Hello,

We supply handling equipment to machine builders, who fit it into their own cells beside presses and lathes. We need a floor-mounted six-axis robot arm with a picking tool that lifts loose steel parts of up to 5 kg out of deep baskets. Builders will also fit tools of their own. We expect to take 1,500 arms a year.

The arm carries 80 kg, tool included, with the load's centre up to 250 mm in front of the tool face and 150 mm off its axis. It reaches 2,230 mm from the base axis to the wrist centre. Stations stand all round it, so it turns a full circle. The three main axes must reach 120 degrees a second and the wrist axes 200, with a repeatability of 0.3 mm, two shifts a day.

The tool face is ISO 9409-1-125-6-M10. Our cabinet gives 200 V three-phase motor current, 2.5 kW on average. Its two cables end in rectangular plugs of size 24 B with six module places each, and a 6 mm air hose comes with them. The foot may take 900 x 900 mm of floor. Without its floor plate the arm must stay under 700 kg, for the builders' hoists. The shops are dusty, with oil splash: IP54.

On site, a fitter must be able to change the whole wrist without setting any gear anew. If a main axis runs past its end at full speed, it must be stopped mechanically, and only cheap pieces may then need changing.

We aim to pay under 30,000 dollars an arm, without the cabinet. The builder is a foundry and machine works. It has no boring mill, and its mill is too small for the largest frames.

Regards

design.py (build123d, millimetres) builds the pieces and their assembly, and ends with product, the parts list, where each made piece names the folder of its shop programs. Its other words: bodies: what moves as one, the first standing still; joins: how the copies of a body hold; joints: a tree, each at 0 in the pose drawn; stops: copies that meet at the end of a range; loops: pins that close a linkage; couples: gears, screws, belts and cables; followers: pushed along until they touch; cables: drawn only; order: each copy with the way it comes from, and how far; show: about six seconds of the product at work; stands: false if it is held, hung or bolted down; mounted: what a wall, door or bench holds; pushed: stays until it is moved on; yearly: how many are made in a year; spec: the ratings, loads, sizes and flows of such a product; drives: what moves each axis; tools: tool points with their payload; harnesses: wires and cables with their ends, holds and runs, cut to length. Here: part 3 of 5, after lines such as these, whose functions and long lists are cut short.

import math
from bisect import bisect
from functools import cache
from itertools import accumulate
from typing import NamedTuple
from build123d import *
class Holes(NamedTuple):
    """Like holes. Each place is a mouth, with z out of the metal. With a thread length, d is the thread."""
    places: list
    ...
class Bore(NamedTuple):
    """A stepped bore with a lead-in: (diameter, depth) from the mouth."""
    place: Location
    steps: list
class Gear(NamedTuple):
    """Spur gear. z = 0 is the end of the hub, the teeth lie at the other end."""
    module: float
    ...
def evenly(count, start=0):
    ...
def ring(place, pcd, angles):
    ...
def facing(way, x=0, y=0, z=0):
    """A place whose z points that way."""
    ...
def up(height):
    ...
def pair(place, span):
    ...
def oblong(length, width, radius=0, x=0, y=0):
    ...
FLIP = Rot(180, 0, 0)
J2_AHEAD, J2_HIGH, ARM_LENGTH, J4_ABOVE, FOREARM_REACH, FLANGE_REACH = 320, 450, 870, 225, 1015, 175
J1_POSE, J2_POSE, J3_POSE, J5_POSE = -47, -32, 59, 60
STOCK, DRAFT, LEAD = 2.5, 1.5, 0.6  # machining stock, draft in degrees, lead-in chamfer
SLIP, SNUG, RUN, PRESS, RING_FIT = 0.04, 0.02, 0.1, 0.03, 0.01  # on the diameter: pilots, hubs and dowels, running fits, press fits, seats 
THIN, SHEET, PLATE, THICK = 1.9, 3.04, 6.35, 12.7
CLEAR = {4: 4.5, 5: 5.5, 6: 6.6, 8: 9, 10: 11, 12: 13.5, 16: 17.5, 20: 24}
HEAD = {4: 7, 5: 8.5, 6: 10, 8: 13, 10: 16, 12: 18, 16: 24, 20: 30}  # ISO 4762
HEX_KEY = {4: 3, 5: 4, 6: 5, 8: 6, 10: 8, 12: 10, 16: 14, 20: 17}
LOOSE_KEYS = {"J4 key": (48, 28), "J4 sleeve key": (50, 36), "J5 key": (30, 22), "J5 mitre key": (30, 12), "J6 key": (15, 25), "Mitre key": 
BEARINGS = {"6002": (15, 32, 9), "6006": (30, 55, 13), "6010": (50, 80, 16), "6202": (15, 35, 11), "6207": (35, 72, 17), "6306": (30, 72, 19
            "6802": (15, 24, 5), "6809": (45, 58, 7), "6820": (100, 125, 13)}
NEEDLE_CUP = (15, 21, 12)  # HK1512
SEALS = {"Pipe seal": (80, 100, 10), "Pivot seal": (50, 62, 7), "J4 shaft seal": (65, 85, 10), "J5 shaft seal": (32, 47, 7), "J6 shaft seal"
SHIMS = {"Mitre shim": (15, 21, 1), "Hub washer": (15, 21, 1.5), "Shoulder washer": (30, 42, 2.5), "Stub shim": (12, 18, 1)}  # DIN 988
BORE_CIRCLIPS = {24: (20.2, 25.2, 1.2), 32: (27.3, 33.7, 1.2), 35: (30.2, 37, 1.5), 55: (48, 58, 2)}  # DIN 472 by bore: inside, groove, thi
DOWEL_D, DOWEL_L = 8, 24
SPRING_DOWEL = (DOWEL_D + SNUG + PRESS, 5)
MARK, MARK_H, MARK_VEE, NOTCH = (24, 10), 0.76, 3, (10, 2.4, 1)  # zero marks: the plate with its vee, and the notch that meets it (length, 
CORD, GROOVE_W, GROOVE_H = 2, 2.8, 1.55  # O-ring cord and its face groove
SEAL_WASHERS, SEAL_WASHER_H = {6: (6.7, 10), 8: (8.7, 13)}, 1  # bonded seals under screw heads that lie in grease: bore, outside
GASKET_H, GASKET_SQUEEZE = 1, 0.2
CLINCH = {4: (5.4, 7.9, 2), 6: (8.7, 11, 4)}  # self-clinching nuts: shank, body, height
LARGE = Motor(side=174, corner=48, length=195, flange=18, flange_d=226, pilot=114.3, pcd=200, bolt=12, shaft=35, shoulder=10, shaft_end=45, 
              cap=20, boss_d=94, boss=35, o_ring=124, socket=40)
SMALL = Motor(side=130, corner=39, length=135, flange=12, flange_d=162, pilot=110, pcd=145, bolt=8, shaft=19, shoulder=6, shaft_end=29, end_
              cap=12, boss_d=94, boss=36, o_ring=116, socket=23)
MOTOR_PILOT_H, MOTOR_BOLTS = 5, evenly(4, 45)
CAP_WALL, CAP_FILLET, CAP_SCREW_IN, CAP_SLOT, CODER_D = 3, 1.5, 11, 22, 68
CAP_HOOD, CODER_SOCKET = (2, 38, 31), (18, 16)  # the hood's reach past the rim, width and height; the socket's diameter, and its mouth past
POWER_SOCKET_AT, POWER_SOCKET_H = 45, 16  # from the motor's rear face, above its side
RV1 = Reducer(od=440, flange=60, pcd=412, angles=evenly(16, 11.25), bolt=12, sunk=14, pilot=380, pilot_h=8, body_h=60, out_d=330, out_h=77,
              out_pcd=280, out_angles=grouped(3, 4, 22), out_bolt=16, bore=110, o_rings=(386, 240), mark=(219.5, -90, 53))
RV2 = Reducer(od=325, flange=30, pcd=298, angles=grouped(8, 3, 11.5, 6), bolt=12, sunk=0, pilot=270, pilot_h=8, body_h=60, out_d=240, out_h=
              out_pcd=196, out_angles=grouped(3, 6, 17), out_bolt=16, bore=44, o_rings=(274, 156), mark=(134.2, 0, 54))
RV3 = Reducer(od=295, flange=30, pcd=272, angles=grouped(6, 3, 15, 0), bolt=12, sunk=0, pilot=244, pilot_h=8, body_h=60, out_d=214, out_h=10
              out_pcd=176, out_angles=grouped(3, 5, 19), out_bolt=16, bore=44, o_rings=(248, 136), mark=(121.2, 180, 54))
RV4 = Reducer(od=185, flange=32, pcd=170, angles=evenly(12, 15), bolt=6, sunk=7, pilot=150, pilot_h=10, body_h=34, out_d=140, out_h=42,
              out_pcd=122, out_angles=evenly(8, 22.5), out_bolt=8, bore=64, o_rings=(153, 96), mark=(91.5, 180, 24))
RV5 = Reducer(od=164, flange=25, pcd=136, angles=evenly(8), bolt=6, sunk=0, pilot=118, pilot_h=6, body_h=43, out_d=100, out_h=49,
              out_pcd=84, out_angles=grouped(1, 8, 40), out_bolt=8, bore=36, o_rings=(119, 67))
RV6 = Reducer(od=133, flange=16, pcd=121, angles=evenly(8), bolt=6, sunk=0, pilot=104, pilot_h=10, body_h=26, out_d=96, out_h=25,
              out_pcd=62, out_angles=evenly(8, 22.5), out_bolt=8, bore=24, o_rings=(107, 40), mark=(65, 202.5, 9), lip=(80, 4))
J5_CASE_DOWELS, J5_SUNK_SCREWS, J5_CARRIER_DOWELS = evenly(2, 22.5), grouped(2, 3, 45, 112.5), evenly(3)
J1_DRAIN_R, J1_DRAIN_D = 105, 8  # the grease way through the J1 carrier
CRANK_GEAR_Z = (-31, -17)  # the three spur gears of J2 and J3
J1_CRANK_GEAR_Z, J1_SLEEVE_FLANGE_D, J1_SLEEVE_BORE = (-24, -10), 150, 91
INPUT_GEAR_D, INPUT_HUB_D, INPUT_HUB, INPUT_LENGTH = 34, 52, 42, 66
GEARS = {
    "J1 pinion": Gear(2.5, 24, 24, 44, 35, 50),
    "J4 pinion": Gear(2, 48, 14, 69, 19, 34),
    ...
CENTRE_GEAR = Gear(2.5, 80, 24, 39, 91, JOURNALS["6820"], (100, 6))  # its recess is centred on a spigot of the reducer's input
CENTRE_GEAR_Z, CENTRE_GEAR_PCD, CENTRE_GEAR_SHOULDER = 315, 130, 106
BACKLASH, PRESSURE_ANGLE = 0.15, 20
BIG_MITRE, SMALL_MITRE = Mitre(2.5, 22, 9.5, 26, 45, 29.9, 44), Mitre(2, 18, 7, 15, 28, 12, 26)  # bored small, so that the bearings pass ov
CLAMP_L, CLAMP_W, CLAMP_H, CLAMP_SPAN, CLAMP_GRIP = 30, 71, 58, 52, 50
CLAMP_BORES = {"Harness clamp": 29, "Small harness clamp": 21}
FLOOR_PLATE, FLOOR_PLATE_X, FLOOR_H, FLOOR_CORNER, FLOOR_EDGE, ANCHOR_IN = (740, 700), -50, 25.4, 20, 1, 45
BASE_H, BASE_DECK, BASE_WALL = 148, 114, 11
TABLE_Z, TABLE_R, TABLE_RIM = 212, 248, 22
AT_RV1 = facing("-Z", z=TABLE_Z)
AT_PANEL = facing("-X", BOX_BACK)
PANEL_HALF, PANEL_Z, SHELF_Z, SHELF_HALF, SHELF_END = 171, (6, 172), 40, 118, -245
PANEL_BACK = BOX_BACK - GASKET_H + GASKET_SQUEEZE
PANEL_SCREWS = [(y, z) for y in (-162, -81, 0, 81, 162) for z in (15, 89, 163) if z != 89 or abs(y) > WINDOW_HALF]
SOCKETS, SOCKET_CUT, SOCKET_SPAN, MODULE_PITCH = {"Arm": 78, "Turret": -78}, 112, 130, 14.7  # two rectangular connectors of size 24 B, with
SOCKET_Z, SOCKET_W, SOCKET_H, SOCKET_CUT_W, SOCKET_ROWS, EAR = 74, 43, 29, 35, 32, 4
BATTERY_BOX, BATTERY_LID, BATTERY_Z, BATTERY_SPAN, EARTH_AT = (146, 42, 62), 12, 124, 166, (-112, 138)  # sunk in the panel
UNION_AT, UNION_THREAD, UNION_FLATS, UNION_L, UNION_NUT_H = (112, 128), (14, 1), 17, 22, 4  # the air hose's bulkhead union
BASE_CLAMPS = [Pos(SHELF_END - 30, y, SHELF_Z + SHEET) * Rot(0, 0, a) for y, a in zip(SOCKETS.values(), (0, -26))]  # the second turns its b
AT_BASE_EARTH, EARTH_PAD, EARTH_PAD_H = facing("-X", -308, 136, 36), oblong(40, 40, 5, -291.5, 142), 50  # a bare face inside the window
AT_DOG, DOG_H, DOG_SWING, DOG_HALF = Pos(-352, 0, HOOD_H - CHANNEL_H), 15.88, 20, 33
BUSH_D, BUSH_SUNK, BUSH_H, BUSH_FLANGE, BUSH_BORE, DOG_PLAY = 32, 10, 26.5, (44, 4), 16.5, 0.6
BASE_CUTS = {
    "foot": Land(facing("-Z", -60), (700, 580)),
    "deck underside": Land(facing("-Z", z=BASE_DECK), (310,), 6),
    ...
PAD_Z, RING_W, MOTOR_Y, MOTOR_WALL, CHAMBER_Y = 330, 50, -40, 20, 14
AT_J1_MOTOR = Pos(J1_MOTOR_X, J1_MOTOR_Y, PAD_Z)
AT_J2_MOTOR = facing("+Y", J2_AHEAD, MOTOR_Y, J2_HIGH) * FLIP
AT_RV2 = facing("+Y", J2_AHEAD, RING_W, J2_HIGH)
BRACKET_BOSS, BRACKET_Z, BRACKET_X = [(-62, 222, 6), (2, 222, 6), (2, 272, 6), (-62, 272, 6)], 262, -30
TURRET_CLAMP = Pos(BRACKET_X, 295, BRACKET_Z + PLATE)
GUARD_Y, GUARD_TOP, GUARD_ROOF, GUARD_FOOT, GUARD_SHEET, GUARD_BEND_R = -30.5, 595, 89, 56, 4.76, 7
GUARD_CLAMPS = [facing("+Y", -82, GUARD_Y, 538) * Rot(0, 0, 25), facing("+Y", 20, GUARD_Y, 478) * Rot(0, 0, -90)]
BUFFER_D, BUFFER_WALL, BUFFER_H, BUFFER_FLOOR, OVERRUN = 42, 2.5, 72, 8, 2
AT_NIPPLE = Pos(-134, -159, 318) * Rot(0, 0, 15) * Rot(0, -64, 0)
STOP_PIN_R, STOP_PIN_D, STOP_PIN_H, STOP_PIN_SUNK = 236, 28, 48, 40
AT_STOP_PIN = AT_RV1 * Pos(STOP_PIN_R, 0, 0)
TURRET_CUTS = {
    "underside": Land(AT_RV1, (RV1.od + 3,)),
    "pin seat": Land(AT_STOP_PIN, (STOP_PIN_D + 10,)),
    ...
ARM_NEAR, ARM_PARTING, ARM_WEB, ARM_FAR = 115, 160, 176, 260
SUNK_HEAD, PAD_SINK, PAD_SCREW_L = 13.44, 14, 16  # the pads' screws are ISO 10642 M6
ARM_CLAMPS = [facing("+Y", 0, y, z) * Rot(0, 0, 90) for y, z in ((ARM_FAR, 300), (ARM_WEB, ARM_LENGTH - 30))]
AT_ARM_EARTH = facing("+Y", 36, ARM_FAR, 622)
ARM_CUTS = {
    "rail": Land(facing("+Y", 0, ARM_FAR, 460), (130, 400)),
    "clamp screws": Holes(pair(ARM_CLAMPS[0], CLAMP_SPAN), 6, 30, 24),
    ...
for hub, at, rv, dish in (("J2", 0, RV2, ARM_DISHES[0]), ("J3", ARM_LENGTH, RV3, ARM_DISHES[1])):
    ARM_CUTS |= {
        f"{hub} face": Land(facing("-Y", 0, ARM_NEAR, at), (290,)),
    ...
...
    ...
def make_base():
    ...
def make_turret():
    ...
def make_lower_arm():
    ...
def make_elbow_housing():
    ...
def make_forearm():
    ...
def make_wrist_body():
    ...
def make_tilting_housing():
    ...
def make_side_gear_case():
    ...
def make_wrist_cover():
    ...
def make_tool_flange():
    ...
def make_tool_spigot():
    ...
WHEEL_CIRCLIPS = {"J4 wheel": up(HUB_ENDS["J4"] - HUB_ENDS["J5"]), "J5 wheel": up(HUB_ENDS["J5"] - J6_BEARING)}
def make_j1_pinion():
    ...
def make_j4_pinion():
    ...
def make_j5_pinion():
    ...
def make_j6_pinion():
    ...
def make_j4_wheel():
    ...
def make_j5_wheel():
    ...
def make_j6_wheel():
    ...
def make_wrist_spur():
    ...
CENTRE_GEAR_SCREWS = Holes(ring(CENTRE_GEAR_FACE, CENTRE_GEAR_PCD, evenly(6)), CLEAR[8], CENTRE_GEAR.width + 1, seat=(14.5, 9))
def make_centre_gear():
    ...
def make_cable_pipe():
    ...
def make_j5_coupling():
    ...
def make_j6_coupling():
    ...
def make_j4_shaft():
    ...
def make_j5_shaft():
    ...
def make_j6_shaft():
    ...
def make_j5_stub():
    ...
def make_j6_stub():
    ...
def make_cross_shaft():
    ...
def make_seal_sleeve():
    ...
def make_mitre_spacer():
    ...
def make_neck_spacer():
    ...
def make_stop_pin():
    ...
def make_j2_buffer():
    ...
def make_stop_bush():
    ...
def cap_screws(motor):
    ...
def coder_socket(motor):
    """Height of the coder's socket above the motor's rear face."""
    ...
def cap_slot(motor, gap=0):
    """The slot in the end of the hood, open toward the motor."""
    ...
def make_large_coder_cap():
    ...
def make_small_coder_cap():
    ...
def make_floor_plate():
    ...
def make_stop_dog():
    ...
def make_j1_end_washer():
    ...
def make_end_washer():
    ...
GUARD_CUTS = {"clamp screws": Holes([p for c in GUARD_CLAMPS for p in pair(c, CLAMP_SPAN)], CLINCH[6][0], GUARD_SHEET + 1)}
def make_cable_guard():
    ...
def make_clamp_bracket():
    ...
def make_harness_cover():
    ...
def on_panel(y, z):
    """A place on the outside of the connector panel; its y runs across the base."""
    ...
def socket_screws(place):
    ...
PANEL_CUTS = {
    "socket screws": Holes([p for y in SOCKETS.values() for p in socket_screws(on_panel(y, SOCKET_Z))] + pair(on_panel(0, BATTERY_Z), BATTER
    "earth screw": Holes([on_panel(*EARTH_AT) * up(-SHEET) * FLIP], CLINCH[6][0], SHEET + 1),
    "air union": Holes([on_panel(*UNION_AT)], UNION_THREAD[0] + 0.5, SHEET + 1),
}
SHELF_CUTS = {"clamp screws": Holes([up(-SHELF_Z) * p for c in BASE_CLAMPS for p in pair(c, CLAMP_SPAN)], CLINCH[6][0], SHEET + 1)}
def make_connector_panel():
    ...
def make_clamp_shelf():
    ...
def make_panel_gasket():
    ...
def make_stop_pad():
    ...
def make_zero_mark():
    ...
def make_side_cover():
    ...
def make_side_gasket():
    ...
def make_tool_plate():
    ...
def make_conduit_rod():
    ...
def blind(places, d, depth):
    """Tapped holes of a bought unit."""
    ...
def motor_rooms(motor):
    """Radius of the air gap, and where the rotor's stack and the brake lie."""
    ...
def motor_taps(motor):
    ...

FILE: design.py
def make_motor_stator(motor):
    gap, stack, brake = motor_rooms(motor)
    with BuildPart() as stator:
        extrude(outline(oblong(motor.side, motor.side)), -motor.flange)
        add(rod(motor.flange_d, -motor.flange, 0), mode=Mode.INTERSECT)
        extrude(outline(octagon(motor.side - 3, motor.corner - 1, 10)), -motor.length)
        extrude(up(-motor.length) * outline(octagon(motor.side, motor.corner, 12)), 24)
        add(rod(motor.pilot - SLIP, 0, MOTOR_PILOT_H))
        socket = facing("+X", motor.side / 2, 0, POWER_SOCKET_AT - motor.length)
        add([prism(oblong(motor.socket + 11, motor.socket + 11, 4), -2, 3, socket), rod(motor.socket + 3, 3, POWER_SOCKET_H, socket)])
        remove(rod(motor.shaft + 6 + RUN, -motor.length, MOTOR_PILOT_H), rod(2 * gap + 1, stack[0] - RUN, stack[1] + RUN), rod(2 * gap + 16, brake[0], brake[1] + 5))
        remove(*[rod(CLEAR[motor.bolt], -motor.flange, 0, p) for p in ring(Location(), motor.pcd, MOTOR_BOLTS)], face_groove(motor.o_ring, 0))
        machine(motor_taps(motor))
    return stator.part


def rotor_taps(motor):
    return {"end screw": blind([up(motor.shaft_end)], motor.end_thread, 3 * motor.end_thread)}


def make_motor_rotor(motor):
    gap, stack, brake = motor_rooms(motor)
    with BuildPart() as rotor:
        add([rod(motor.shaft + 6, -motor.length + 1, motor.shoulder), rod(motor.shaft - 0.02, motor.shoulder, motor.shaft_end), rod(2 * gap, *stack)])
        add([rod(2 * gap, brake[1] + 0.3, brake[1] + 4.7), rod(12, -motor.length - 12, -motor.length + 1), rod(46, -motor.length - 14, -motor.length - 12)])
        add(key(motor.shaft, motor.shaft_end - motor.shoulder - 5, key_place(motor.shaft, (motor.shoulder + motor.shaft_end) / 2)))
        machine(rotor_taps(motor))
    return rotor.part


def make_motor_brake(motor):
    gap, _, brake = motor_rooms(motor)
    with BuildPart() as magnet:
        add(tube(2 * gap + 16, motor.shaft + 10, *brake))
    return magnet.part


def make_pulse_coder(motor):
    rear = up(-motor.length) * FLIP
    with BuildPart() as coder:
        add([rod(CODER_D, 0, motor.cap + 27, rear), rear * cap_slot(motor, 0.4)])
        add(rod(CODER_SOCKET[0], 0, motor.side / 2 + CODER_SOCKET[1], rear * facing("+X", z=coder_socket(motor))))
        remove(rod(12 + RUN, 0, 10, rear), rod(56, 10, 22, rear))
    return coder.part


def pin_ring(rv):
    """Where the ring of pins stands between the two main bearings."""
    return round(0.25 * rv.body_h), round(0.6 * rv.body_h)


def mark_place(rv):
    radius, angle, z = rv.mark
    return Rot(0, 0, angle) * facing("+X", radius, 0, z)


def dowel_sockets(z, pcd, angles):
    return Holes(ring(up(z), pcd, angles), DOWEL_D + SNUG, DOWEL_L / 2 + 1)


J5_CASE_HOLES = {"sunk screws": Holes([place * FLIP for place in ring(Location(), RV5.pcd, J5_SUNK_SCREWS)], CLEAR[6], RV5.flange, seat=(10.5, 7)),
                 "dowels": dowel_sockets(RV5.flange, RV5.pcd, J5_CASE_DOWELS)}


def make_reducer_case(rv):
    a, b = pin_ring(rv)
    with BuildPart() as case:
        add(tube(rv.od, rv.out_d + RUN, 0, rv.flange))
        chamfer(case.edges().filter_by(GeomType.CIRCLE).sort_by(SortBy.RADIUS)[-2:], 1)
        add([tube(rv.pilot - SLIP, rv.out_d + RUN, -rv.pilot_h, rv.body_h), tube(rv.out_d + 2, rv.out_d - 4, a, b)])
        machine({"screws": Holes(ring(up(rv.flange), rv.pcd, rv.angles), CLEAR[rv.bolt], rv.flange, seat=(HEAD[rv.bolt] + 1.5, rv.sunk) if rv.sunk else ())})
        remove(face_groove(rv.o_rings[0], 0))
        if rv.mark:
            remove(prism(oblong(2 * MARK[0], MARK[1] + 1), 0, 3, mark_place(rv)))
        if rv is RV5:
            machine(J5_CASE_HOLES)
    return case.part


def carrier_taps(rv):
    if rv in (RV4, RV5):  # screwed through from the input side
        return {"screws": Holes(ring(up(-rv.pilot_h) * FLIP, rv.out_pcd, rv.out_angles), CLEAR[rv.out_bolt], rv.pilot_h + rv.out_h, seat=(14, 14))}
    return {"screws": blind(ring(up(rv.out_h), rv.out_pcd, rv.out_angles), rv.out_bolt, 2 * rv.out_bolt)}


def make_reducer_carrier(rv, sun=0, planets=None):
    a, b = pin_ring(rv)
    crank_gear = Gear(2, 46, 14, 14, 0)
    with BuildPart() as carrier:
        add(tube(rv.out_d - SLIP, rv.bore, -rv.pilot_h, rv.out_h))
        remove(tube(rv.out_d + 2, rv.out_d - 4 - RUN, a - RUN, b + RUN), rod(rv.bore + 4 + RUN, a - RUN, b + RUN), face_groove(rv.o_rings[1], rv.out_h))
        machine(carrier_taps(rv))
        if rv.lip:
            add(tube(rv.out_d - SLIP, rv.lip[0], rv.out_h, rv.out_h + rv.lip[1]))
        if rv is RV1:
            remove(rod(J1_DRAIN_D, -rv.pilot_h, rv.out_h, Pos(J1_DRAIN_R, 0, 0)))
        if rv is RV5:
            machine({"dowels": dowel_sockets(rv.out_h, rv.out_pcd, J5_CARRIER_DOWELS)})
        if planets:
            for place in ring(Location(), sun + crank_gear.module * (crank_gear.teeth + 2) + 1, evenly(3, 60)):
                add([place * Solid.extrude(up(planets[0]) * toothed(crank_gear), (0, 0, crank_gear.width)), rod(26, planets[0] - 1.5, -rv.pilot_h, place)])
    return carrier.part


def input_journal(rv, start, end):
    return [rod(rv.bore - RUN, start, end), rod(rv.bore + 4, *pin_ring(rv))]


J1_SLEEVE_END = TABLE_Z - CENTRE_GEAR_Z + CENTRE_GEAR.length
J1_SLEEVE_TAPS = {"screws": blind(ring(up(J1_SLEEVE_END) * FLIP, CENTRE_GEAR_PCD, evenly(6)), 8, 14)}


def make_j1_reducer_input():
    with BuildPart() as sleeve:
        add([*input_journal(RV1, J1_SLEEVE_END, RV1.body_h), rod(J1_SLEEVE_FLANGE_D, J1_SLEEVE_END, J1_SLEEVE_END + 14), rod(RV1.bore + 10, *J1_CRANK_GEAR_Z)])
        add(rod(CENTRE_GEAR.recess[0] - SNUG, J1_SLEEVE_END - CENTRE_GEAR.recess[1] + 1, J1_SLEEVE_END))
        chamfer(sleeve.edges().filter_by(GeomType.CIRCLE).sort_by(Axis.Z)[0], LEAD)
        Hole(J1_SLEEVE_BORE / 2)
        machine(J1_SLEEVE_TAPS)
    return sleeve.part


def make_input_gear():
    seat = LARGE.shaft_end - LARGE.shoulder + 2
    with BuildPart() as gear:
        add([rod(INPUT_HUB_D, 0, INPUT_HUB), rod(INPUT_GEAR_D, INPUT_HUB, INPUT_LENGTH)])
        chamfer(gear.edges().filter_by(GeomType.CIRCLE).sort_by(Axis.Z)[-1], 2)
        Hole(CLEAR[8] / 2)
        machine({"seat": Bore(FLIP, [(LARGE.shaft, seat)])})
        remove(keyway(LARGE.shaft, 0, seat))
    return gear.part


def make_j4_reducer_input():
    (rear, front), track, (_, seal, seal_h) = J4_SLEEVE, SEALS["J4 shaft seal"][0] / 2, SEALS["J5 shaft seal"]
    with BuildPart() as sleeve:
        add([*input_journal(RV4, -RV4.pilot_h - 4, front), turned([(0, rear), (track - 2, rear), (track, rear + 5), (track, -RV4.pilot_h - 4), (0, -RV4.pilot_h - 4)])])
        Hole(J4_SLEEVE_BORE / 2)
        machine({"socket": Bore(up(rear) * FLIP, [(LOOSE_KEYS["J4 sleeve key"][0], J4_SLEEVE_SOCKET)]), "seal seat": Bore(up(front), [(seal, seal_h)])})
        remove(keyway(LOOSE_KEYS["J4 sleeve key"][0], rear, rear + J4_SLEEVE_SOCKET))
    return sleeve.part


def make_j5_reducer_input():
    shoulder = -AT_RV5.position.Y - BIG_MITRE.back
    with BuildPart() as shaft:
        add([*input_journal(RV5, -4, shoulder), rod(BIG_MITRE.bore + PRESS, shoulder, shoulder + 18), key(30, 14, key_place(30, shoulder + 9))])
    return shaft.part


def make_j6_reducer_input():
    shoulder = COUNTER_X + SMALL_MITRE.back - HAND_END
    with BuildPart() as shaft:
        add([*input_journal(RV6, shoulder, RV6.out_h - 4), rod(SMALL_MITRE.bore + PRESS, shoulder - 12, shoulder), key(*LOOSE_KEYS["Mitre key"], key_place(SMALL_MITRE.bore, shoulder - 6))])
    return shaft.part


def make_mitre_gear(gear):
    pitch, lean = gear.module * gear.teeth / 2, math.sqrt(0.5)
    cone = pitch / lean
    small = 1 - gear.width / cone
    tip, root = [(pitch + h * gear.module * lean, pitch - h * gear.module * lean) for h in (1, -1.25)]

    def flank(height, side, size):
        r = cone + height * gear.module
        across = r * math.sin(math.pi * lean / gear.teeth - tooth_half_angle(gear.module, gear.teeth / lean, r, BACKLASH))
        rise = math.sqrt(r * r - across * across) - cone
        return Vector(pitch + rise * lean, side * across, pitch - rise * lean) * size

    def gap(size):
        heights = (-1.25, -0.6, 0, 0.6, 1.4)
        return Wire.make_polygon([flank(h, 1, size) for h in heights] + [flank(h, -1, size) for h in heights[::-1]])

    heel = root[1] + 1.5
    with BuildPart() as mitre:
        add(turned([(0, gear.front), (2 * pitch * small - gear.front, gear.front), (tip[0] * small, tip[1] * small), tip, (2 * pitch - heel, heel), (gear.hub / 2, heel), (gear.hub / 2, gear.back), (0, gear.back)]))
        cutter = Solid.make_loft([gap(small - 0.06), gap(1.06)], ruled=True)
        remove(*[Rot(0, 0, a) * cutter for a in evenly(gear.teeth, 180 / gear.teeth)])
        remove(rod(gear.bore, 0, gear.back), keyway(gear.bore, 0, gear.back))
    return mitre.part


@cache
def make_screw(d, length):
    with BuildPart() as screw:
        add(turned([(0, -length), (d / 2 - 0.5, -length), (d / 2, 0.5 - length), (d / 2, 0), (HEAD[d] / 2, 0), (HEAD[d] / 2, 0.9 * d), (HEAD[d] / 2 - 0.1 * d, d), (0, d)]))
        remove(prism(hexagon(HEX_KEY[d]), 0.45 * d, d))
    return screw.part


def make_sunk_screw(d, length):
    with BuildPart() as screw:
        add(turned([(0, -length), (d / 2 - 0.6, -length), (d / 2, 0.6 - length), (d / 2, (d - SUNK_HEAD) / 2), (SUNK_HEAD / 2, 0), (0, 0)]))
        remove(prism(hexagon(HEX_KEY[d] - 1), -0.44 * d, 0))
    return screw.part


@cache
def make_set_screw(d, length):
    with BuildPart() as screw:
        add(turned([(0, -length), (d / 2 - 0.6, -length), (d / 2, 0.6 - length), (d / 2, 0), (0, 0)]))
        remove(prism(hexagon(d / 2), -0.4 * min(d, length), 0))
    return screw.part


@cache
def make_key(name):
    with BuildPart() as parallel:
        add(key(*LOOSE_KEYS[name]))
    return parallel.part


@cache
def make_ring(bore, od, width):
    with BuildPart() as plain:
        add(tube(od, bore, 0, width))
    return plain.part


def make_shim(name):
    bore, od, thickness = SHIMS[name]
    return make_ring(bore + RUN, od, thickness)


def make_bore_circlip(size):
    bore, od, thickness = BORE_CIRCLIPS[size]
    with BuildPart() as clip:
        add(tube(od, bore, 0, thickness))
        remove(prism(oblong(od / 2, 10, x=od / 2), 0, thickness))
    return clip.part


@cache
def make_clinch_nut(d):
    shank, body, height = CLINCH[d]
    with BuildPart() as nut:
        add([rod(shank, -0.9, 0), rod(body, 0, height)])
        Hole(d / 2)
    return nut.part


@cache
def bearing_rings(name):
    """The inner ring with its raceway, and the outer one with balls and seals, which lie a little below the faces."""
    bore, od, width = BEARINGS[name]
    wall, first, last = 0.32 * (od - bore), width / 3, 2 * width / 3
    with BuildPart() as inner:
        add(tube(bore + wall, bore, 0, width))
        remove(tube(od, bore + 0.7 * wall, first - SLIP, last + SLIP))
    with BuildPart() as outer:
        add([tube(od, od - wall, 0, width), tube(od - wall, bore + wall + RUN, 0.3, width - 0.3), tube(od - wall, bore + 0.7 * wall + RUN, first, last)])
    return inner.part, outer.part


@cache
def make_o_ring(bore):
    with BuildPart() as seal:
        Torus((bore + CORD) / 2, CORD / 2)
    return seal.part


@cache
def make_clamp(bore):
    with BuildPart() as clamp:
        extrude(outline(oblong(CLAMP_L, CLAMP_W, 5)), CLAMP_H)
        remove(rod(bore, -CLAMP_L, CLAMP_L, facing("+X", z=CLAMP_H / 2)))
        machine({"screws": Holes(pair(up(CLAMP_H), CLAMP_SPAN), CLEAR[6], CLAMP_H, seat=(12, CLAMP_H - CLAMP_GRIP))})
    return clamp.part


def flanged_box(size, span, screw):
    """A box on a foot plate, with a screw hole in each ear."""
    with BuildPart() as box:
        add(drafted(oblong(size[0], size[1], 6), size[2], 3, 1))
        extrude(outline(oblong(min(size[0] - 4, 30), span + 3 * screw, 3)), EAR)
        remove(*[rod(CLEAR[screw], 0, EAR, p) for p in pair(Location(), span)])
    return box.part


def make_base_socket():
    with BuildPart() as socket:
        add([prism(oblong(SOCKET_W, SOCKET_SPAN + 10, 4), 0, EAR), up(EAR) * drafted(oblong(SOCKET_W, SOCKET_SPAN - 10, 6), SOCKET_H - EAR, 2, 1)])
        remove(prism(oblong(SOCKET_CUT_W - 1, SOCKET_CUT - 1, 3), 0, SOCKET_H), *[rod(CLEAR[4], 0, EAR, p) for p in socket_screws(Location())])
    return socket.part


INSERT_BACK = 18


def make_socket_insert():
    with BuildPart() as insert:
        add(prism(oblong(SOCKET_CUT_W - 1, SOCKET_CUT - 1, 3), -INSERT_BACK, 22))
    return insert.part


def make_air_union():
    with BuildPart() as union:
        add([rod(UNION_THREAD[0], -UNION_L, 0), prism(hexagon(UNION_FLATS), 0, 6), rod(12, 6, 14)])
        Hole(2)
    return union.part


def make_union_nut():
    with BuildPart() as nut:
        extrude(outline(hexagon(UNION_FLATS)), UNION_NUT_H)
        Hole(UNION_THREAD[0] / 2)
    return nut.part


def make_grease_nipple():
    with BuildPart() as nipple:
        add([rod(10, -7, 0), prism(hexagon(11), 0, 4), turned([(0, 4), (4, 4), (2.8, 8), (2.8, 10), (3.25, 11), (3.25, 12), (1.5, 14), (0, 14)])])
    return nipple.part


def make_battery_box():
    length, width, depth = BATTERY_BOX
    with BuildPart() as box:
        add([flanged_box((width + 4, length + 4, BATTERY_LID), BATTERY_SPAN, 4), prism(oblong(width, length, 4), -depth, 0)])
    return box.part


def make_tool_socket():
    with BuildPart() as socket:
        add([flanged_box((36, 44, 30), TOOL_SOCKET_SPAN, 6), rod(28, 30, 48)])
    return socket.part


VALVE = (38, 66, 40)


def make_valve_block():
    with BuildPart() as valve:
        add([drafted(oblong(*VALVE[:2], 4), VALVE[2], 2, 1), prism(oblong(30, 44, 4, -4, 52), 4, 34), prism(oblong(44, 28, 4, 38, 44), 8, 34), rod(16, 30, 50, facing("-Y", z=22))])
        machine({"screws": Holes(pair(up(VALVE[2]), VALVE_SPAN), CLEAR[6], VALVE[2], seat=(12, 10))})
    return valve.part


def make_junction_box():
    length, width, height = JUNCTION_BOX
    with BuildPart() as box:
        add([prism(oblong(length - 3, width - 3, 6, 0, 20), 0, height - 12), up(height - 12) * drafted(oblong(length, width, 7, 0, 20), 12, 3, 1)])
        machine({"screws": Holes(pair(up(height), JUNCTION_SPAN), CLEAR[6], height, seat=(12, height - CLAMP_GRIP))})
    return box.part


def make_gripper():
    with BuildPart() as gripper:
        add([turned(GRIPPER), rod(14, 0, 32, GRIPPER_PORT)])
        machine({"screws": Holes(ring(up(30), GRIPPER_PCD, evenly(4, 45)), CLEAR[6], 30, seat=(11, 30 - GRIPPER_GRIP))})
    return gripper.part


def make_camera():
    with BuildPart() as camera:
        add([flanged_box(CAMERA, CAMERA_SPAN, 6), rod(32, CAMERA[2], CAMERA[2] + 14)])
    return camera.part


def make_conduit_holder():
    """A twin clamp: the rod on z, the conduit below it."""
    with BuildPart() as holder:
        add([rod(ROD_D + 10, -12, 12), rod(CONDUIT_D + 10, -12, 12, Pos(HOLDER_DROP, 0, 0))])
        remove(rod(ROD_D, -12, 12), rod(CONDUIT_D, -12, 12, Pos(HOLDER_DROP, 0, 0)))
    return holder.part


def make_conduit_gland():
    with BuildPart() as gland:
        add([rod(25, -11, 0), prism(hexagon(42), 0, 10), rod(CONDUIT_D + 9, 10, 44)])
        remove(rod(19, -11, 14), rod(CONDUIT_D + 0.5, 14, 44))
    return gland.part


def make_dowel(d, length):
    with BuildPart() as dowel:
        add(rod(d, 0, length))
        chamfer(dowel.edges().filter_by(GeomType.CIRCLE), d / 10)
    return dowel.part


def make_spring_dowel():
    with BuildPart() as dowel:
        add(make_dowel(SPRING_DOWEL[0], DOWEL_L))
        Hole(SPRING_DOWEL[1] / 2)
    return dowel.part


# ================================================================ places
def point(place, x=0, y=0, z=0):
    return (place * Pos(x, y, z)).position


def way(place, x=0, y=0, z=0):
    return point(place, x, y, z) - place.position


def meshed(place, teeth, mate, mate_teeth, contact):
    """Turns a gear about its z until a gap faces its mate's tooth at the point of contact."""
    def phase(at, count):
        local = Plane(at).to_local_coords(contact)
        return math.atan2(local.Y, local.X) * count / (2 * math.pi), way(at, -local.Y, local.X)

    (own, own_way), (other, other_way) = phase(place, teeth), phase(mate, mate_teeth)
    return place * Rot(0, 0, (own - math.copysign(1, own_way.dot(other_way)) * other - 0.5) % 1 * 360 / teeth)


def spur_meshed(place, teeth, mate, mate_teeth):
    return meshed(place, teeth, mate, mate_teeth, (place.position * mate_teeth + mate.position * teeth) / (teeth + mate_teeth))


def heads(link, holes, grip=0):
    """Where screws bear: in the counterbores, or on a piece of that thickness over the holes."""
    return [link * place * up(grip - (holes.seat[1] if holes.seat else 0)) for place in holes.places]


TURRET = up(FLOOR_H)
BASE = TURRET * Rot(0, 0, -J1_POSE)
ARM = TURRET * Pos(J2_AHEAD, 0, J2_HIGH) * Rot(0, J2_POSE, 0)
ELBOW = ARM * up(ARM_LENGTH) * Rot(0, J3_POSE, 0)
FOREARM = ELBOW * up(J4_ABOVE)
WRIST = FOREARM * Pos(FOREARM_REACH, 0, 0)
HAND = WRIST * Rot(0, J5_POSE, 0)
TOOL = HAND * facing("+X", FLANGE_REACH)
ALONG, ACROSS, PANEL = FOREARM * facing("+X"), facing("+Y"), BASE * AT_PANEL
MOTORS = {"J1": TURRET * AT_J1_MOTOR * FLIP, "J2": TURRET * AT_J2_MOTOR * FLIP * Rot(0, 0, 180), "J3": ELBOW * AT_J3_MOTOR * FLIP * Rot(0, 0, 180),
          **{axis: ELBOW * AT_WRIST_MOTORS[axis] * FLIP * Rot(0, 0, turn) for axis, turn in (("J4", 180), ("J5", 180), ("J6", 90))}}
MAIN_AXES, WRIST_AXES = ("J1", "J2", "J3"), ("J4", "J5", "J6")
SIZE = {axis: LARGE if axis in MAIN_AXES else SMALL for axis in MOTORS}
CAPS = {axis: place * up(-SIZE[axis].length) * FLIP for axis, place in MOTORS.items()}
REDUCERS = {"J1": RV1, "J2": RV2, "J3": RV3, "J4": RV4, "J5": RV5, "J6": RV6}
CASES = {"J1": TURRET * AT_RV1, "J2": TURRET * AT_RV2, "J3": ELBOW * AT_RV3, "J4": FOREARM * AT_RV4, "J5": HAND * AT_RV5, "J6": HAND * AT_RV6}
CARRIERS = {**CASES, "J1": BASE * AT_RV1, "J2": ARM * AT_RV3, "J3": ARM * up(ARM_LENGTH) * AT_RV3, "J5": WRIST * AT_RV5}
SHAFT_AT = {axis: FOREARM * facing("+X", SHAFTS[f"{axis} shaft"][0]) for axis in WRIST_AXES}
WHEELS = {axis: FOREARM * facing("+X", HUB_ENDS[axis]) * FLIP for axis in WRIST_AXES}
CENTRE_AT, IN_GROOVE = TURRET * facing("-Z", z=CENTRE_GEAR_Z), up(-GROOVE_H / 2)
ROTORS = {**MOTORS, "J1": spur_meshed(MOTORS["J1"], GEARS["J1 pinion"].teeth, CENTRE_AT, CENTRE_GEAR.teeth),
          **{axis: spur_meshed(MOTORS[axis], GEARS[f"{axis} pinion"].teeth, SHAFT_AT[axis], GEARS[f"{axis} wheel"].teeth) for axis in WRIST_AXES}}
PINIONS = {axis: ROTORS[axis] * up(SIZE[axis].shoulder) for axis in ROTORS}
PINION_ENDS = {axis: PINIONS[axis] * up(GEARS[f"{axis} pinion"].length) for axis in ("J1", *WRIST_AXES)}
NECK_AT = WRIST * facing("-X")
J5_MITRE_AT = meshed(WRIST * facing("-Y"), BIG_MITRE.teeth, NECK_AT, BIG_MITRE.teeth, point(WRIST, -1, -1))
CROSS_AT = meshed(WRIST * facing("+Y"), SMALL_MITRE.teeth, NECK_AT, SMALL_MITRE.teeth, point(WRIST, -1, 1))
COUNTER_AT = spur_meshed(HAND * facing("+Y", COUNTER_X), GEARS["Wrist spur"].teeth, CROSS_AT, GEARS["Wrist spur"].teeth)
J6_MITRE_AT = meshed(HAND * facing("+X", COUNTER_X), SMALL_MITRE.teeth, COUNTER_AT, SMALL_MITRE.teeth, point(HAND, COUNTER_X + 1, 1))
SHAFT_AT |= {name: place * up(SHAFTS["Cross shaft"].start) for name, place in (("Cross", CROSS_AT), ("Counter", COUNTER_AT))}
SHAFT_AT |= {f"{axis} stub": ALONG * up(start) for axis, start in STUB_STARTS.items()}
KEYED = {"J4": "J4 shaft", "J5": "J5 shaft", "Cross": "Cross shaft", "Counter": "Cross shaft", "J6": "J6 shaft", "J5 stub": "J5 stub", "J6 stub": "J6 stub"}

KEY_SEATS = {name: [SHAFT_AT[at] * key_place(d, SHAFTS[shaft].keys[name] % SHAFT_LENGTHS[shaft]) for at, shaft in KEYED.items() if name in SHAFTS[shaft].keys] for name, (d, _) in LOOSE_KEYS.items()}
COUPLINGS = {axis: ALONG * up(start - SPLINE_GAP - SPLINE_END) for axis, start in STUB_STARTS.items()}
CLAMPED_HUBS = [CROSS_AT * up(SPUR_FLOOR), COUNTER_AT * up(SPUR_FLOOR), FOREARM * facing("-X", J6_PLANE)]
DOWELS = heads(WRIST, WRIST_CUTS["J5 dowels"], -DOWEL_L / 2) + heads(HAND, HAND_CUTS["J5 dowels"], -DOWEL_L / 2)
# Each plate is stuck on opposite its notch while the arm stands in the maker's mastering fixture. Later the pair finds the motor's turn again, and the encoder the angle in it.
ZERO_MARKS = {axis: CASES[axis] * mark_place(rv) if rv.mark else HAND * facing("+Y", 0, CHEEK_Y[1], BARREL_R + MARK[1] / 2) for axis, rv in REDUCERS.items()}
SIDE_CASE, WRIST_COVER = HAND * AT_SIDE_CASE, HAND * AT_RV5 * FLIP
CLAMPS = [BASE * BASE_CLAMPS[0], TURRET * GUARD_CLAMPS[0], TURRET * TURRET_CLAMP, ARM * ARM_CLAMPS[0], ARM * ARM_CLAMPS[1], ELBOW * ELBOW_CLAMP]
SMALL_CLAMPS = [BASE * BASE_CLAMPS[1], TURRET * GUARD_CLAMPS[1]]
BUFFERS = heads(TURRET, TURRET_CUTS["front buffer screw"]) + heads(TURRET, TURRET_CUTS["rear buffer screw"])
STOP_PADS, UNION = heads(ARM, ARM_CUTS["pad screws"]), BASE * on_panel(*UNION_AT)
EARTH_SCREWS = [*heads(BASE, PANEL_CUTS["earth screw"]), BASE * AT_BASE_EARTH, ARM * AT_ARM_EARTH]
ROD_RISE = math.degrees(math.atan2(ROD_PATH[-1][1] - ROD_PATH[-2][1], ROD_PATH[-1][0] - ROD_PATH[-2][0]))
HOLDER = FOREARM * Pos(ROD_PATH[-1][0], 0, ROD_PATH[-1][1]) * Rot(0, 90 - ROD_RISE, 0) * up(-13)
GLAND = TOOL * GLAND_AT * FLIP
OUTLETS = [*heads(TURRET, TURRET_CUTS["J2 grease outlet"]), *heads(ELBOW, ELBOW_CUTS["J3 grease outlet"]), *heads(HAND, HAND_CUTS["grease outlet"]), *heads(WRIST, WRIST_CUTS["J4 grease outlet"])]
WRIST_PORTS = [*heads(WRIST, WRIST_CUTS["J5 grease outlet"]), *heads(SIDE_CASE, SIDE_CASE_CUTS["grease ports"]), *heads(TOOL, FLANGE_CUTS["grease inlet"])]
J1_PLUGS = heads(BASE, BASE_CUTS["rim holes"]) + heads(BASE, BASE_CUTS["grease outlet"]) + heads(TURRET, TURRET_CUTS["J1 side port"])
# ISO 4762 screws, class 12.9, set with thread locker: thread and length
SCREWS = {
    "Floor bolt": (20, 45), "Panel screw": (6, 12), "Socket screw": (4, 10), "Earth screw": (6, 10), "Stop screw": (16, 50), "Forearm screw": (10, 40),
    "Large cap screw": (4, 30), "Small cap screw": (4, 20), "J1 motor screw": (12, 30), "J2 motor screw": (12, 35), "J3 motor screw": (12, 35),
    "Wrist motor screw": (8, 25), "J1 case screw": (12, 60), "J1 carrier screw": (16, 45), "J2 case screw": (12, 50), "J2 carrier screw": (16, 45),
    "J3 case screw": (12, 55), "J3 carrier screw": (16, 45), "J4 case screw": (6, 40), "J4 carrier screw": (8, 55), "J5 case screw": (6, 50), "J5 carrier screw": (8, 55),
    "J6 case screw": (6, 25), "J6 carrier screw": (8, 20), "Centre gear screw": (8, 25), "Retainer screw": (6, 16), "J1 end screw": (8, 35), "J2 end screw": (8, 50),
    "J3 end screw": (8, 50), "J4 end screw": (6, 60), "J5 end screw": (6, 45), "J6 end screw": (6, 20), "Side case screw": (6, 25), "Side cover screw": (4, 10),
    "Hub screw": (6, 16), "J5 sunk screw": (6, 30), "Buffer screw": (10, 20), "Guard screw": (6, 16), "Bracket screw": (8, 16), "Cover screw": (6, 12), "Clamp screw": (6, 60),
    "Valve screw": (6, 40), "Tool socket screw": (6, 12), "Junction box screw": (6, 60), "Tool screw": (10, 25), "Gripper screw": (6, 30), "Camera screw": (6, 16),
}


def screws(name, places):
    return [place * make_screw(*SCREWS[name]) for place in places]


def keys(name):
    return [place * make_key(name) for place in KEY_SEATS[name]]


if __name__ == "__main__":
    large_stator, large_rotor, large_brake, large_coder = make_motor_stator(LARGE), make_motor_rotor(LARGE), make_motor_brake(LARGE), make_pulse_coder(LARGE)
    small_stator, small_rotor, small_brake, small_coder = make_motor_stator(SMALL), make_motor_rotor(SMALL), make_motor_brake(SMALL), make_pulse_coder(SMALL)
    large_cap, small_cap, small_washer = make_large_coder_cap(), make_small_coder_cap(), make_end_washer()
    big_mitre, small_mitre, cross_shaft, wrist_spur = make_mitre_gear(BIG_MITRE), make_mitre_gear(SMALL_MITRE), make_cross_shaft(), make_wrist_spur()
    buffer, stop_pad, pad_screw, zero_mark, dowel = make_j2_buffer(), make_stop_pad(), make_sunk_screw(6, PAD_SCREW_L), make_zero_mark(), make_spring_dowel()
    cross_bearings = [place * up(y) for place in (CROSS_AT, COUNTER_AT) for y in CROSS_BEARINGS]
    small_ports = heads(TURRET, TURRET_CUTS["J1 grease ports"]) + heads(ELBOW, ELBOW_CUTS["grease ports"]) + heads(WRIST_COVER, J5_COVER_CUTS["grease port"])
    assembly = Compound(children=[
        BASE * up(-FLOOR_H) * make_floor_plate(),  # Floor plate-1
        BASE * make_base(),  # Base-1
        *screws("Floor bolt", heads(BASE, BASE_CUTS["floor bolts"])),  # Floor bolt
        TURRET * up(BASE_DECK) * make_cable_pipe(),  # Cable pipe-1
        BASE * make_connector_panel(),  # Connector panel-1
        BASE * up(SHELF_Z) * make_clamp_shelf(),  # Clamp shelf-1
        BASE * facing("+X", PANEL_BACK - GASKET_SQUEEZE / 2) * make_panel_gasket(),  # Panel gasket-1
        *screws("Panel screw", [BASE * on_panel(y, z) for y, z in PANEL_SCREWS]),  # Panel screw
        BASE * on_panel(SOCKETS["Arm"], SOCKET_Z) * make_base_socket(),  # Arm socket-1
        BASE * on_panel(SOCKETS["Arm"], SOCKET_Z) * make_socket_insert(),  # Arm socket insert-1
        BASE * on_panel(SOCKETS["Turret"], SOCKET_Z) * make_base_socket(),  # Turret socket-1
        BASE * on_panel(SOCKETS["Turret"], SOCKET_Z) * make_socket_insert(),  # Turret socket insert-1
        *[place * FLIP * make_clinch_nut(4) for place in heads(BASE, PANEL_CUTS["socket screws"], -SHEET)],  # Socket nut
        *[place * FLIP * make_clinch_nut(6) for place in heads(BASE * up(SHELF_Z), SHELF_CUTS["clamp screws"], -SHEET) + heads(BASE, PANEL_CUTS["earth screw"], -SHEET)],  # Panel nut
        BASE * on_panel(0, BATTERY_Z) * make_battery_box(),  # Battery box-1
        *screws("Socket screw", heads(BASE, PANEL_CUTS["socket screws"], EAR)),  # Socket screw
        *screws("Earth screw", EARTH_SCREWS),  # Earth screw
        UNION * make_air_union(),  # Air union-1
        UNION * up(-SHEET - UNION_NUT_H) * make_union_nut(),  # Union nut-1
        BASE * AT_DOG * make_stop_dog(),  # Stop dog-1
        BASE * AT_DOG * up(-BUSH_SUNK) * make_stop_bush(),  # Stop bush-1
        *screws("Stop screw", heads(BASE, BASE_CUTS["stop screw"], BUSH_H + BUSH_FLANGE[1])),  # Stop screw
        TURRET * make_turret(),  # Turret-1
        ARM * make_lower_arm(),  # Lower arm-1
        ELBOW * make_elbow_housing(),  # Elbow housing-1
        FOREARM * make_forearm(),  # Forearm-1
        *screws("Forearm screw", [FOREARM * place for place in NOSE_SCREWS]),  # Forearm screw
        ELBOW * AT_NOSE * IN_GROOVE * make_o_ring(NOSE_O_RING),  # Nose O-ring-1
        WRIST * make_wrist_body(),  # Wrist body-1
        HAND * make_tilting_housing(),  # Tilting housing-1
        *[MOTORS[axis] * large_stator for axis in MAIN_AXES],  # Main motor stator
        *[ROTORS[axis] * large_rotor for axis in MAIN_AXES],  # Main motor rotor
        *[MOTORS[axis] * large_brake for axis in MAIN_AXES],  # Main motor brake
        *[MOTORS[axis] * large_coder for axis in MAIN_AXES],  # Main motor encoder
        *[CAPS[axis] * large_cap for axis in MAIN_AXES],  # Large coder cap
        *[MOTORS[axis] * IN_GROOVE * make_o_ring(LARGE.o_ring) for axis in MAIN_AXES],  # Main motor O-ring
        *screws("Large cap screw", [CAPS[axis] * p * up(LARGE.cap) for axis in MAIN_AXES for p in cap_screws(LARGE)]),  # Large cap screw
        *[MOTORS[axis] * small_stator for axis in WRIST_AXES],  # Wrist motor stator
        *[ROTORS[axis] * small_rotor for axis in WRIST_AXES],  # Wrist motor rotor
        *[MOTORS[axis] * small_brake for axis in WRIST_AXES],  # Wrist motor brake
        *[MOTORS[axis] * small_coder for axis in WRIST_AXES],  # Wrist motor encoder
        *[CAPS[axis] * small_cap for axis in WRIST_AXES],  # Small coder cap
        *[MOTORS[axis] * IN_GROOVE * make_o_ring(SMALL.o_ring) for axis in WRIST_AXES],  # Wrist motor O-ring
        *screws("Small cap screw", [CAPS[axis] * p * up(SMALL.cap) for axis in WRIST_AXES for p in cap_screws(SMALL)]),  # Small cap screw
        *screws("J1 motor screw", heads(TURRET, TURRET_CUTS["J1 motor screws"], LARGE.flange)),  # J1 motor screw
        *screws("J2 motor screw", heads(TURRET, TURRET_CUTS["J2 motor screws"], LARGE.flange)),  # J2 motor screw
        *screws("J3 motor screw", heads(ELBOW, ELBOW_CUTS["J3 motor screws"], LARGE.flange)),  # J3 motor screw
        *screws("Wrist motor screw", heads(ELBOW, ELBOW_CUTS["wrist motor screws"], SMALL.flange)),  # Wrist motor screw
        CASES["J1"] * make_reducer_case(RV1),  # J1 reducer case-1
        CARRIERS["J1"] * make_reducer_carrier(RV1, RV1.bore + 10, J1_CRANK_GEAR_Z),  # J1 reducer carrier-1
        TURRET * AT_RV1 * make_j1_reducer_input(),  # J1 reducer input-1
        CASES["J1"] * FLIP * IN_GROOVE * make_o_ring(RV1.o_rings[0]),  # J1 case O-ring-1
        CARRIERS["J1"] * up(RV1.out_h) * IN_GROOVE * make_o_ring(RV1.o_rings[1]),  # J1 carrier O-ring-1
        *screws("J1 case screw", ring(CASES["J1"] * up(RV1.flange - RV1.sunk), RV1.pcd, RV1.angles)),  # J1 case screw
        *screws("J1 carrier screw", heads(BASE, BASE_CUTS["carrier screws"])),  # J1 carrier screw
        CASES["J2"] * make_reducer_case(RV2),  # J2 reducer case-1
        CARRIERS["J2"] * make_reducer_carrier(RV2, INPUT_GEAR_D, CRANK_GEAR_Z),  # J2 reducer carrier-1
        PINIONS["J2"] * make_input_gear(),  # J2 reducer input-1
        CASES["J2"] * FLIP * IN_GROOVE * make_o_ring(RV2.o_rings[0]),  # J2 case O-ring-1
        CARRIERS["J2"] * up(RV2.out_h) * IN_GROOVE * make_o_ring(RV2.o_rings[1]),  # J2 carrier O-ring-1
        *screws("J2 case screw", ring(CASES["J2"] * up(RV2.flange - RV2.sunk), RV2.pcd, RV2.angles)),  # J2 case screw
        *screws("J2 carrier screw", heads(ARM, ARM_CUTS["J2 carrier screws"])),  # J2 carrier screw
        CASES["J3"] * make_reducer_case(RV3),  # J3 reducer case-1
        CARRIERS["J3"] * make_reducer_carrier(RV3, INPUT_GEAR_D, CRANK_GEAR_Z),  # J3 reducer carrier-1
        PINIONS["J3"] * make_input_gear(),  # J3 reducer input-1
        CASES["J3"] * FLIP * IN_GROOVE * make_o_ring(RV3.o_rings[0]),  # J3 case O-ring-1
        CARRIERS["J3"] * up(RV3.out_h) * IN_GROOVE * make_o_ring(RV3.o_rings[1]),  # J3 carrier O-ring-1
        *screws("J3 case screw", ring(CASES["J3"] * up(RV3.flange - RV3.sunk), RV3.pcd, RV3.angles)),  # J3 case screw
        *screws("J3 carrier screw", heads(ARM, ARM_CUTS["J3 carrier screws"])),  # J3 carrier screw
        CASES["J4"] * make_reducer_case(RV4),  # J4 reducer case-1
        CARRIERS["J4"] * make_reducer_carrier(RV4),  # J4 reducer carrier-1
        CASES["J4"] * make_j4_reducer_input(),  # J4 reducer input-1
        CASES["J4"] * FLIP * IN_GROOVE * make_o_ring(RV4.o_rings[0]),  # J4 case O-ring-1
        CARRIERS["J4"] * up(RV4.out_h) * IN_GROOVE * make_o_ring(RV4.o_rings[1]),  # J4 carrier O-ring-1
        *screws("J4 case screw", ring(CASES["J4"] * up(RV4.flange - RV4.sunk), RV4.pcd, RV4.angles)),  # J4 case screw
        *screws("J4 carrier screw", heads(CARRIERS["J4"], carrier_taps(RV4)["screws"], SEAL_WASHER_H)),  # J4 carrier screw
        *[place * make_ring(*SEAL_WASHERS[8], SEAL_WASHER_H) for place in heads(CARRIERS["J4"], carrier_taps(RV4)["screws"])],  # J4 seal washer
        CASES["J5"] * make_reducer_case(RV5),  # J5 reducer case-1
        CARRIERS["J5"] * make_reducer_carrier(RV5),  # J5 reducer carrier-1
        J5_MITRE_AT * up(-AT_RV5.position.Y) * FLIP * make_j5_reducer_input(),  # J5 reducer input-1
        CASES["J5"] * FLIP * IN_GROOVE * make_o_ring(RV5.o_rings[0]),  # J5 case O-ring-1
        CARRIERS["J5"] * up(RV5.out_h) * IN_GROOVE * make_o_ring(RV5.o_rings[1]),  # J5 carrier O-ring-1
        *screws("J5 case screw", heads(WRIST_COVER, J5_COVER_CUTS["screws"])),  # J5 case screw
        *screws("J5 sunk screw", heads(CASES["J5"], J5_CASE_HOLES["sunk screws"])),  # J5 sunk screw
        *[place * dowel for place in DOWELS],  # J5 dowel
        *screws("J5 carrier screw", heads(CARRIERS["J5"], carrier_taps(RV5)["screws"], SEAL_WASHER_H)),  # J5 carrier screw
        *[place * make_ring(*SEAL_WASHERS[8], SEAL_WASHER_H) for place in heads(CARRIERS["J5"], carrier_taps(RV5)["screws"])],  # J5 seal washer
        CASES["J6"] * make_reducer_case(RV6),  # J6 reducer case-1
        CARRIERS["J6"] * make_reducer_carrier(RV6),  # J6 reducer carrier-1
        J6_MITRE_AT * up(HAND_END - COUNTER_X) * make_j6_reducer_input(),  # J6 reducer input-1
        CASES["J6"] * FLIP * IN_GROOVE * make_o_ring(RV6.o_rings[0]),  # J6 case O-ring-1
        CARRIERS["J6"] * up(RV6.out_h) * IN_GROOVE * make_o_ring(RV6.o_rings[1]),  # J6 carrier O-ring-1
        *screws("J6 case screw", ring(CASES["J6"] * up(RV6.flange - RV6.sunk), RV6.pcd, RV6.angles)),  # J6 case screw
        *screws("J6 carrier screw", heads(TOOL, FLANGE_CUTS["carrier screws"])),  # J6 carrier screw
        CENTRE_AT * make_centre_gear(),  # Centre gear-1
        *screws("Centre gear screw", heads(CENTRE_AT, CENTRE_GEAR_SCREWS)),  # Centre gear screw
        CENTRE_AT * bearing_rings("6820")[0],  # Centre bearing inner-1
        CENTRE_AT * bearing_rings("6820")[1],  # Centre bearing outer-1
        TURRET * up(PAD_Z) * FLIP * make_ring(*SEALS["Pipe seal"]),  # Pipe seal-1
        PINIONS["J1"] * make_j1_pinion(),  # J1 pinion-1
        PINIONS["J4"] * make_j4_pinion(),  # J4 pinion-1
        PINIONS["J5"] * make_j5_pinion(),  # J5 pinion-1
        PINIONS["J6"] * make_j6_pinion(),  # J6 pinion-1
        PINION_ENDS["J1"] * make_j1_end_washer(),  # J1 end washer-1
        *[place * small_washer for place in [PINION_ENDS[axis] for axis in WRIST_AXES] + heads(FOREARM, FOREARM_CUTS["retainer screws"]) + CLAMPED_HUBS],  # End washer
        *screws("Hub screw", [place * up(SHEET) for place in CLAMPED_HUBS]),  # Hub screw
        *screws("Retainer screw", heads(FOREARM, FOREARM_CUTS["retainer screws"], SHEET)),  # Retainer screw
        *screws("J1 end screw", [PINION_ENDS["J1"] * up(PLATE)]),  # J1 end screw
        *screws("J2 end screw", [PINIONS["J2"] * up(INPUT_LENGTH)]),  # J2 end screw
        *screws("J3 end screw", [PINIONS["J3"] * up(INPUT_LENGTH)]),  # J3 end screw
        *screws("J4 end screw", [PINION_ENDS["J4"] * up(SHEET)]),  # J4 end screw
        *screws("J5 end screw", [PINION_ENDS["J5"] * up(SHEET)]),  # J5 end screw
        *screws("J6 end screw", [PINION_ENDS["J6"] * up(SHEET)]),  # J6 end screw
        SHAFT_AT["J4"] * make_j4_shaft(),  # J4 shaft-1
        WHEELS["J4"] * make_j4_wheel(),  # J4 wheel-1
        *keys("J4 key"),  # J4 key
        *keys("J4 sleeve key"),  # J4 sleeve key
        SHAFT_AT["J5"] * make_j5_shaft(),  # J5 shaft-1
        COUPLINGS["J5"] * make_j5_coupling(),  # J5 coupling-1
        SHAFT_AT["J5 stub"] * make_j5_stub(),  # J5 stub-1
        WHEELS["J5"] * make_j5_wheel(),  # J5 wheel-1
        *keys("J5 key"),  # J5 key
        *keys("J5 mitre key"),  # J5 mitre key
        SHAFT_AT["J6"] * make_j6_shaft(),  # J6 shaft-1
        COUPLINGS["J6"] * make_j6_coupling(),  # J6 coupling-1
        SHAFT_AT["J6 stub"] * make_j6_stub(),  # J6 stub-1
        WHEELS["J6"] * make_j6_wheel(),  # J6 wheel-1
        *keys("J6 key"),  # J6 key
        FOREARM * facing("+X", FOREARM_START) * bearing_rings("6010")[0],  # Forearm bearing inner-1
        FOREARM * facing("+X", FOREARM_START) * bearing_rings("6010")[1],  # Forearm bearing outer-1
        ALONG * up(HUB_ENDS["J5"]) * bearing_rings("6006")[0],  # J5 bearing inner-1
        ALONG * up(HUB_ENDS["J5"]) * bearing_rings("6006")[1],  # J5 bearing outer-1
        ALONG * up(J6_BEARING) * bearing_rings("6202")[0],  # J6 bearing inner-1
        ALONG * up(J6_BEARING) * bearing_rings("6202")[1],  # J6 bearing outer-1
        WHEELS["J4"] * WHEEL_CIRCLIPS["J4 wheel"] * up(GROOVE_PLAY / 2) * make_bore_circlip(55),  # J5 circlip-1
        WHEELS["J5"] * WHEEL_CIRCLIPS["J5 wheel"] * up(GROOVE_PLAY / 2) * make_bore_circlip(35),  # J6 circlip-1
        ALONG * up(STUB_BEARING) * bearing_rings("6207")[0],  # Stub bearing inner-1
        ALONG * up(STUB_BEARING) * bearing_rings("6207")[1],  # Stub bearing outer-1
        SHAFT_AT["J5 stub"] * up(TAIL_DEPTH) * FLIP * bearing_rings("6802")[0],  # Tail bearing inner-1
        SHAFT_AT["J5 stub"] * up(TAIL_DEPTH) * FLIP * bearing_rings("6802")[1],  # Tail bearing outer-1
        SHAFT_AT["J5 stub"] * TAIL_CIRCLIP * up(GROOVE_PLAY / 2) * make_bore_circlip(24),  # Tail circlip-1
        NECK_AT * up(SMALL_MITRE.back) * make_shim("Stub shim"),  # Stub shim-1
        *[SHAFT_AT["J5 stub"] * J5_NOSE * up(-depth) * make_ring(*NEEDLE_CUP) for depth in CUP_DEPTHS],  # J6 needle bearing
        ALONG * up(J4_WALL[1]) * FLIP * make_ring(*SEALS["J4 shaft seal"]),  # J4 shaft seal-1
        CASES["J4"] * up(J4_SLEEVE[1]) * FLIP * make_ring(*SEALS["J5 shaft seal"]),  # J5 shaft seal-1
        SHAFT_AT["J5 stub"] * J5_NOSE * up(-J6_SEAL_DEPTH) * make_ring(*SEALS["J6 shaft seal"]),  # J6 shaft seal-1
        ALONG * up(HUB_ENDS["J5"] + BEARINGS["6006"][2]) * make_shim("Shoulder washer"),  # Shoulder washer-1
        *[place * FLIP * make_shim("Hub washer") for place in (CROSS_AT * up(SPUR_Y), COUNTER_AT * up(SPUR_Y), WHEELS["J6"])],  # Hub washer
        NECK_AT * up(NECK_BEARING) * bearing_rings("6306")[0],  # Neck bearing inner-1
        NECK_AT * up(NECK_BEARING) * bearing_rings("6306")[1],  # Neck bearing outer-1
        NECK_AT * up(BIG_MITRE.back) * make_mitre_spacer(),  # Mitre spacer-1
        ALONG * up(STUB_BEARING) * FLIP * make_neck_spacer(),  # Neck spacer-1
        *[place * make_shim("Mitre shim") for place in (CROSS_AT * up(SMALL_MITRE.back), COUNTER_AT * up(SMALL_MITRE.back), ALONG * up(J6_BEARING + BEARINGS["6202"][2]))],  # Mitre shim
        WRIST * AT_BORE_CIRCLIP * up(GROOVE_PLAY / 2) * make_bore_circlip(32),  # Bore circlip-1
        *[place * big_mitre for place in (NECK_AT, J5_MITRE_AT)],  # J5 mitre gear
        *[place * small_mitre for place in (NECK_AT, CROSS_AT, COUNTER_AT, J6_MITRE_AT)],  # J6 mitre gear
        *[SHAFT_AT[name] * cross_shaft for name in ("Cross", "Counter")],  # Cross shaft
        *[place * up(SPUR_Y) * wrist_spur for place in (CROSS_AT, COUNTER_AT)],  # Wrist spur
        *keys("Mitre key"),  # Mitre key
        *keys("Spur key"),  # Spur key
        *[place * bearing_rings("6002")[0] for place in cross_bearings],  # Cross bearing inner
        *[place * bearing_rings("6002")[1] for place in cross_bearings],  # Cross bearing outer
        SIDE_CASE * make_side_gear_case(),  # Side gear case-1
        SIDE_CASE * Pos(COUNTER_X, 0, 0) * FLIP * IN_GROOVE * make_o_ring(SIDE_O_RING),  # Side O-ring-1
        SIDE_CASE * up(SIDE_CASE_H - GASKET_SQUEEZE / 2) * make_side_gasket(),  # Side gasket-1
        SIDE_CASE * up(SIDE_CASE_H + GASKET_H - GASKET_SQUEEZE) * make_side_cover(),  # Side cover-1
        *[place * make_ring(*SEAL_WASHERS[6], SEAL_WASHER_H) for place in heads(SIDE_CASE, SIDE_CASE_CUTS["case screws"])],  # Side seal washer
        WRIST * facing("+Y", y=SEAL_LEAD[1]) * bearing_rings("6809")[0],  # Pivot bearing inner-1

        WRIST * facing("+Y", y=SEAL_LEAD[1]) * bearing_rings("6809")[1],  # Pivot bearing outer-1
        SIDE_CASE * up(0.5) * make_ring(*SEALS["Pivot seal"]),  # Pivot seal-1
        WRIST * facing("+Y", y=BARREL_FAR) * make_seal_sleeve(),  # Seal sleeve-1
        *screws("Side case screw", heads(SIDE_CASE, SIDE_CASE_CUTS["case screws"], SEAL_WASHER_H)),  # Side case screw
        *screws("Side cover screw", heads(SIDE_CASE, SIDE_CASE_CUTS["cover screws"], GASKET_H - GASKET_SQUEEZE + SHEET)),  # Side cover screw
        WRIST_COVER * make_wrist_cover(),  # Wrist cover-1
        TOOL * make_tool_flange(),  # Tool flange-1
        *[place * make_set_screw(10, 8) for place in small_ports + OUTLETS + WRIST_PORTS],  # Grease plug
        TURRET * AT_NIPPLE * up(1) * make_grease_nipple(),  # Grease nipple-1
        *[place * make_set_screw(20, 10) for hub in ("J2", "J3") for place in heads(ARM, ARM_CUTS[f"{hub} grease port"])],  # Hub plug
        *[place * make_set_screw(12, 12) for place in heads(FOREARM, FOREARM_CUTS["grease port"])],  # Forearm plug
        *[place * make_set_screw(12, 12) for place in J1_PLUGS],  # J1 plug
        TURRET * AT_STOP_PIN * up(-STOP_PIN_SUNK) * make_stop_pin(),  # Stop pin-1
        *[place * stop_pad for place in STOP_PADS],  # Stop pad
        *[place * up(PLATE - (PAD_SINK - SUNK_HEAD) / 2) * pad_screw for place in STOP_PADS],  # Pad screw
        *[place * zero_mark for place in ZERO_MARKS.values()],  # Zero mark
        *[place * buffer for place in BUFFERS],  # J2 buffer
        *screws("Buffer screw", [place * up(BUFFER_FLOOR) for place in BUFFERS]),  # Buffer screw
        TURRET * make_cable_guard(),  # Cable guard-1
        *screws("Guard screw", heads(TURRET, TURRET_CUTS["guard screws"], GUARD_SHEET)),  # Guard screw
        *[place * FLIP * make_clinch_nut(6) for place in heads(TURRET, GUARD_CUTS["clamp screws"], -GUARD_SHEET)],  # Guard nut
        TURRET * up(BRACKET_Z) * make_clamp_bracket(),  # Clamp bracket-1
        *screws("Bracket screw", heads(TURRET, TURRET_CUTS["bracket screws"], PLATE)),  # Bracket screw
        ARM * Pos(0, ARM_FAR, 0) * make_harness_cover(),  # Harness cover-1
        *screws("Cover screw", heads(ARM, ARM_CUTS["cover screws"], THIN)),  # Cover screw
        *[place * make_clamp(CLAMP_BORES["Harness clamp"]) for place in CLAMPS],  # Harness clamp
        *[place * make_clamp(CLAMP_BORES["Small harness clamp"]) for place in SMALL_CLAMPS],  # Small harness clamp
        *screws("Clamp screw", [p for place in CLAMPS + SMALL_CLAMPS for p in pair(place * up(CLAMP_GRIP), CLAMP_SPAN)]),  # Clamp screw
        ELBOW * VALVE_AT * make_valve_block(),  # Valve block-1
        *screws("Valve screw", pair(ELBOW * VALVE_AT * up(VALVE[2] - 10), VALVE_SPAN)),  # Valve screw
        ELBOW * TOOL_SOCKET_AT * make_tool_socket(),  # Tool socket-1
        *screws("Tool socket screw", pair(ELBOW * TOOL_SOCKET_AT * up(EAR), TOOL_SOCKET_SPAN)),  # Tool socket screw
        FOREARM * JUNCTION_AT * make_junction_box(),  # Junction box-1
        *screws("Junction box screw", pair(FOREARM * JUNCTION_AT * up(CLAMP_GRIP), JUNCTION_SPAN)),  # Junction box screw
        FOREARM * make_conduit_rod(),  # Conduit rod-1
        FOREARM * FOREARM_CUTS["rod set screw"].places[0] * up(1) * make_set_screw(10, 10),  # Rod set screw-1
        HOLDER * make_conduit_holder(),  # Conduit holder-1
        TOOL * make_tool_plate(),  # Tool plate-1
        TOOL * make_tool_spigot(),  # Tool spigot-1
        TOOL * FLANGE_CUTS["dowel"].places[0] * up(-13) * make_dowel(10, DOWEL_L),  # Tool dowel-1
        *screws("Tool screw", heads(TOOL, FLANGE_CUTS["tool screws"], THICK)),  # Tool screw
        TOOL * up(THICK) * make_gripper(),  # Gripper-1
        *screws("Gripper screw", ring(TOOL * up(THICK + GRIPPER_GRIP), GRIPPER_PCD, evenly(4, 45))),  # Gripper screw
        TOOL * CAMERA_AT * make_camera(),  # Camera-1
        *screws("Camera screw", pair(TOOL * CAMERA_AT * up(EAR), CAMERA_SPAN)),  # Camera screw
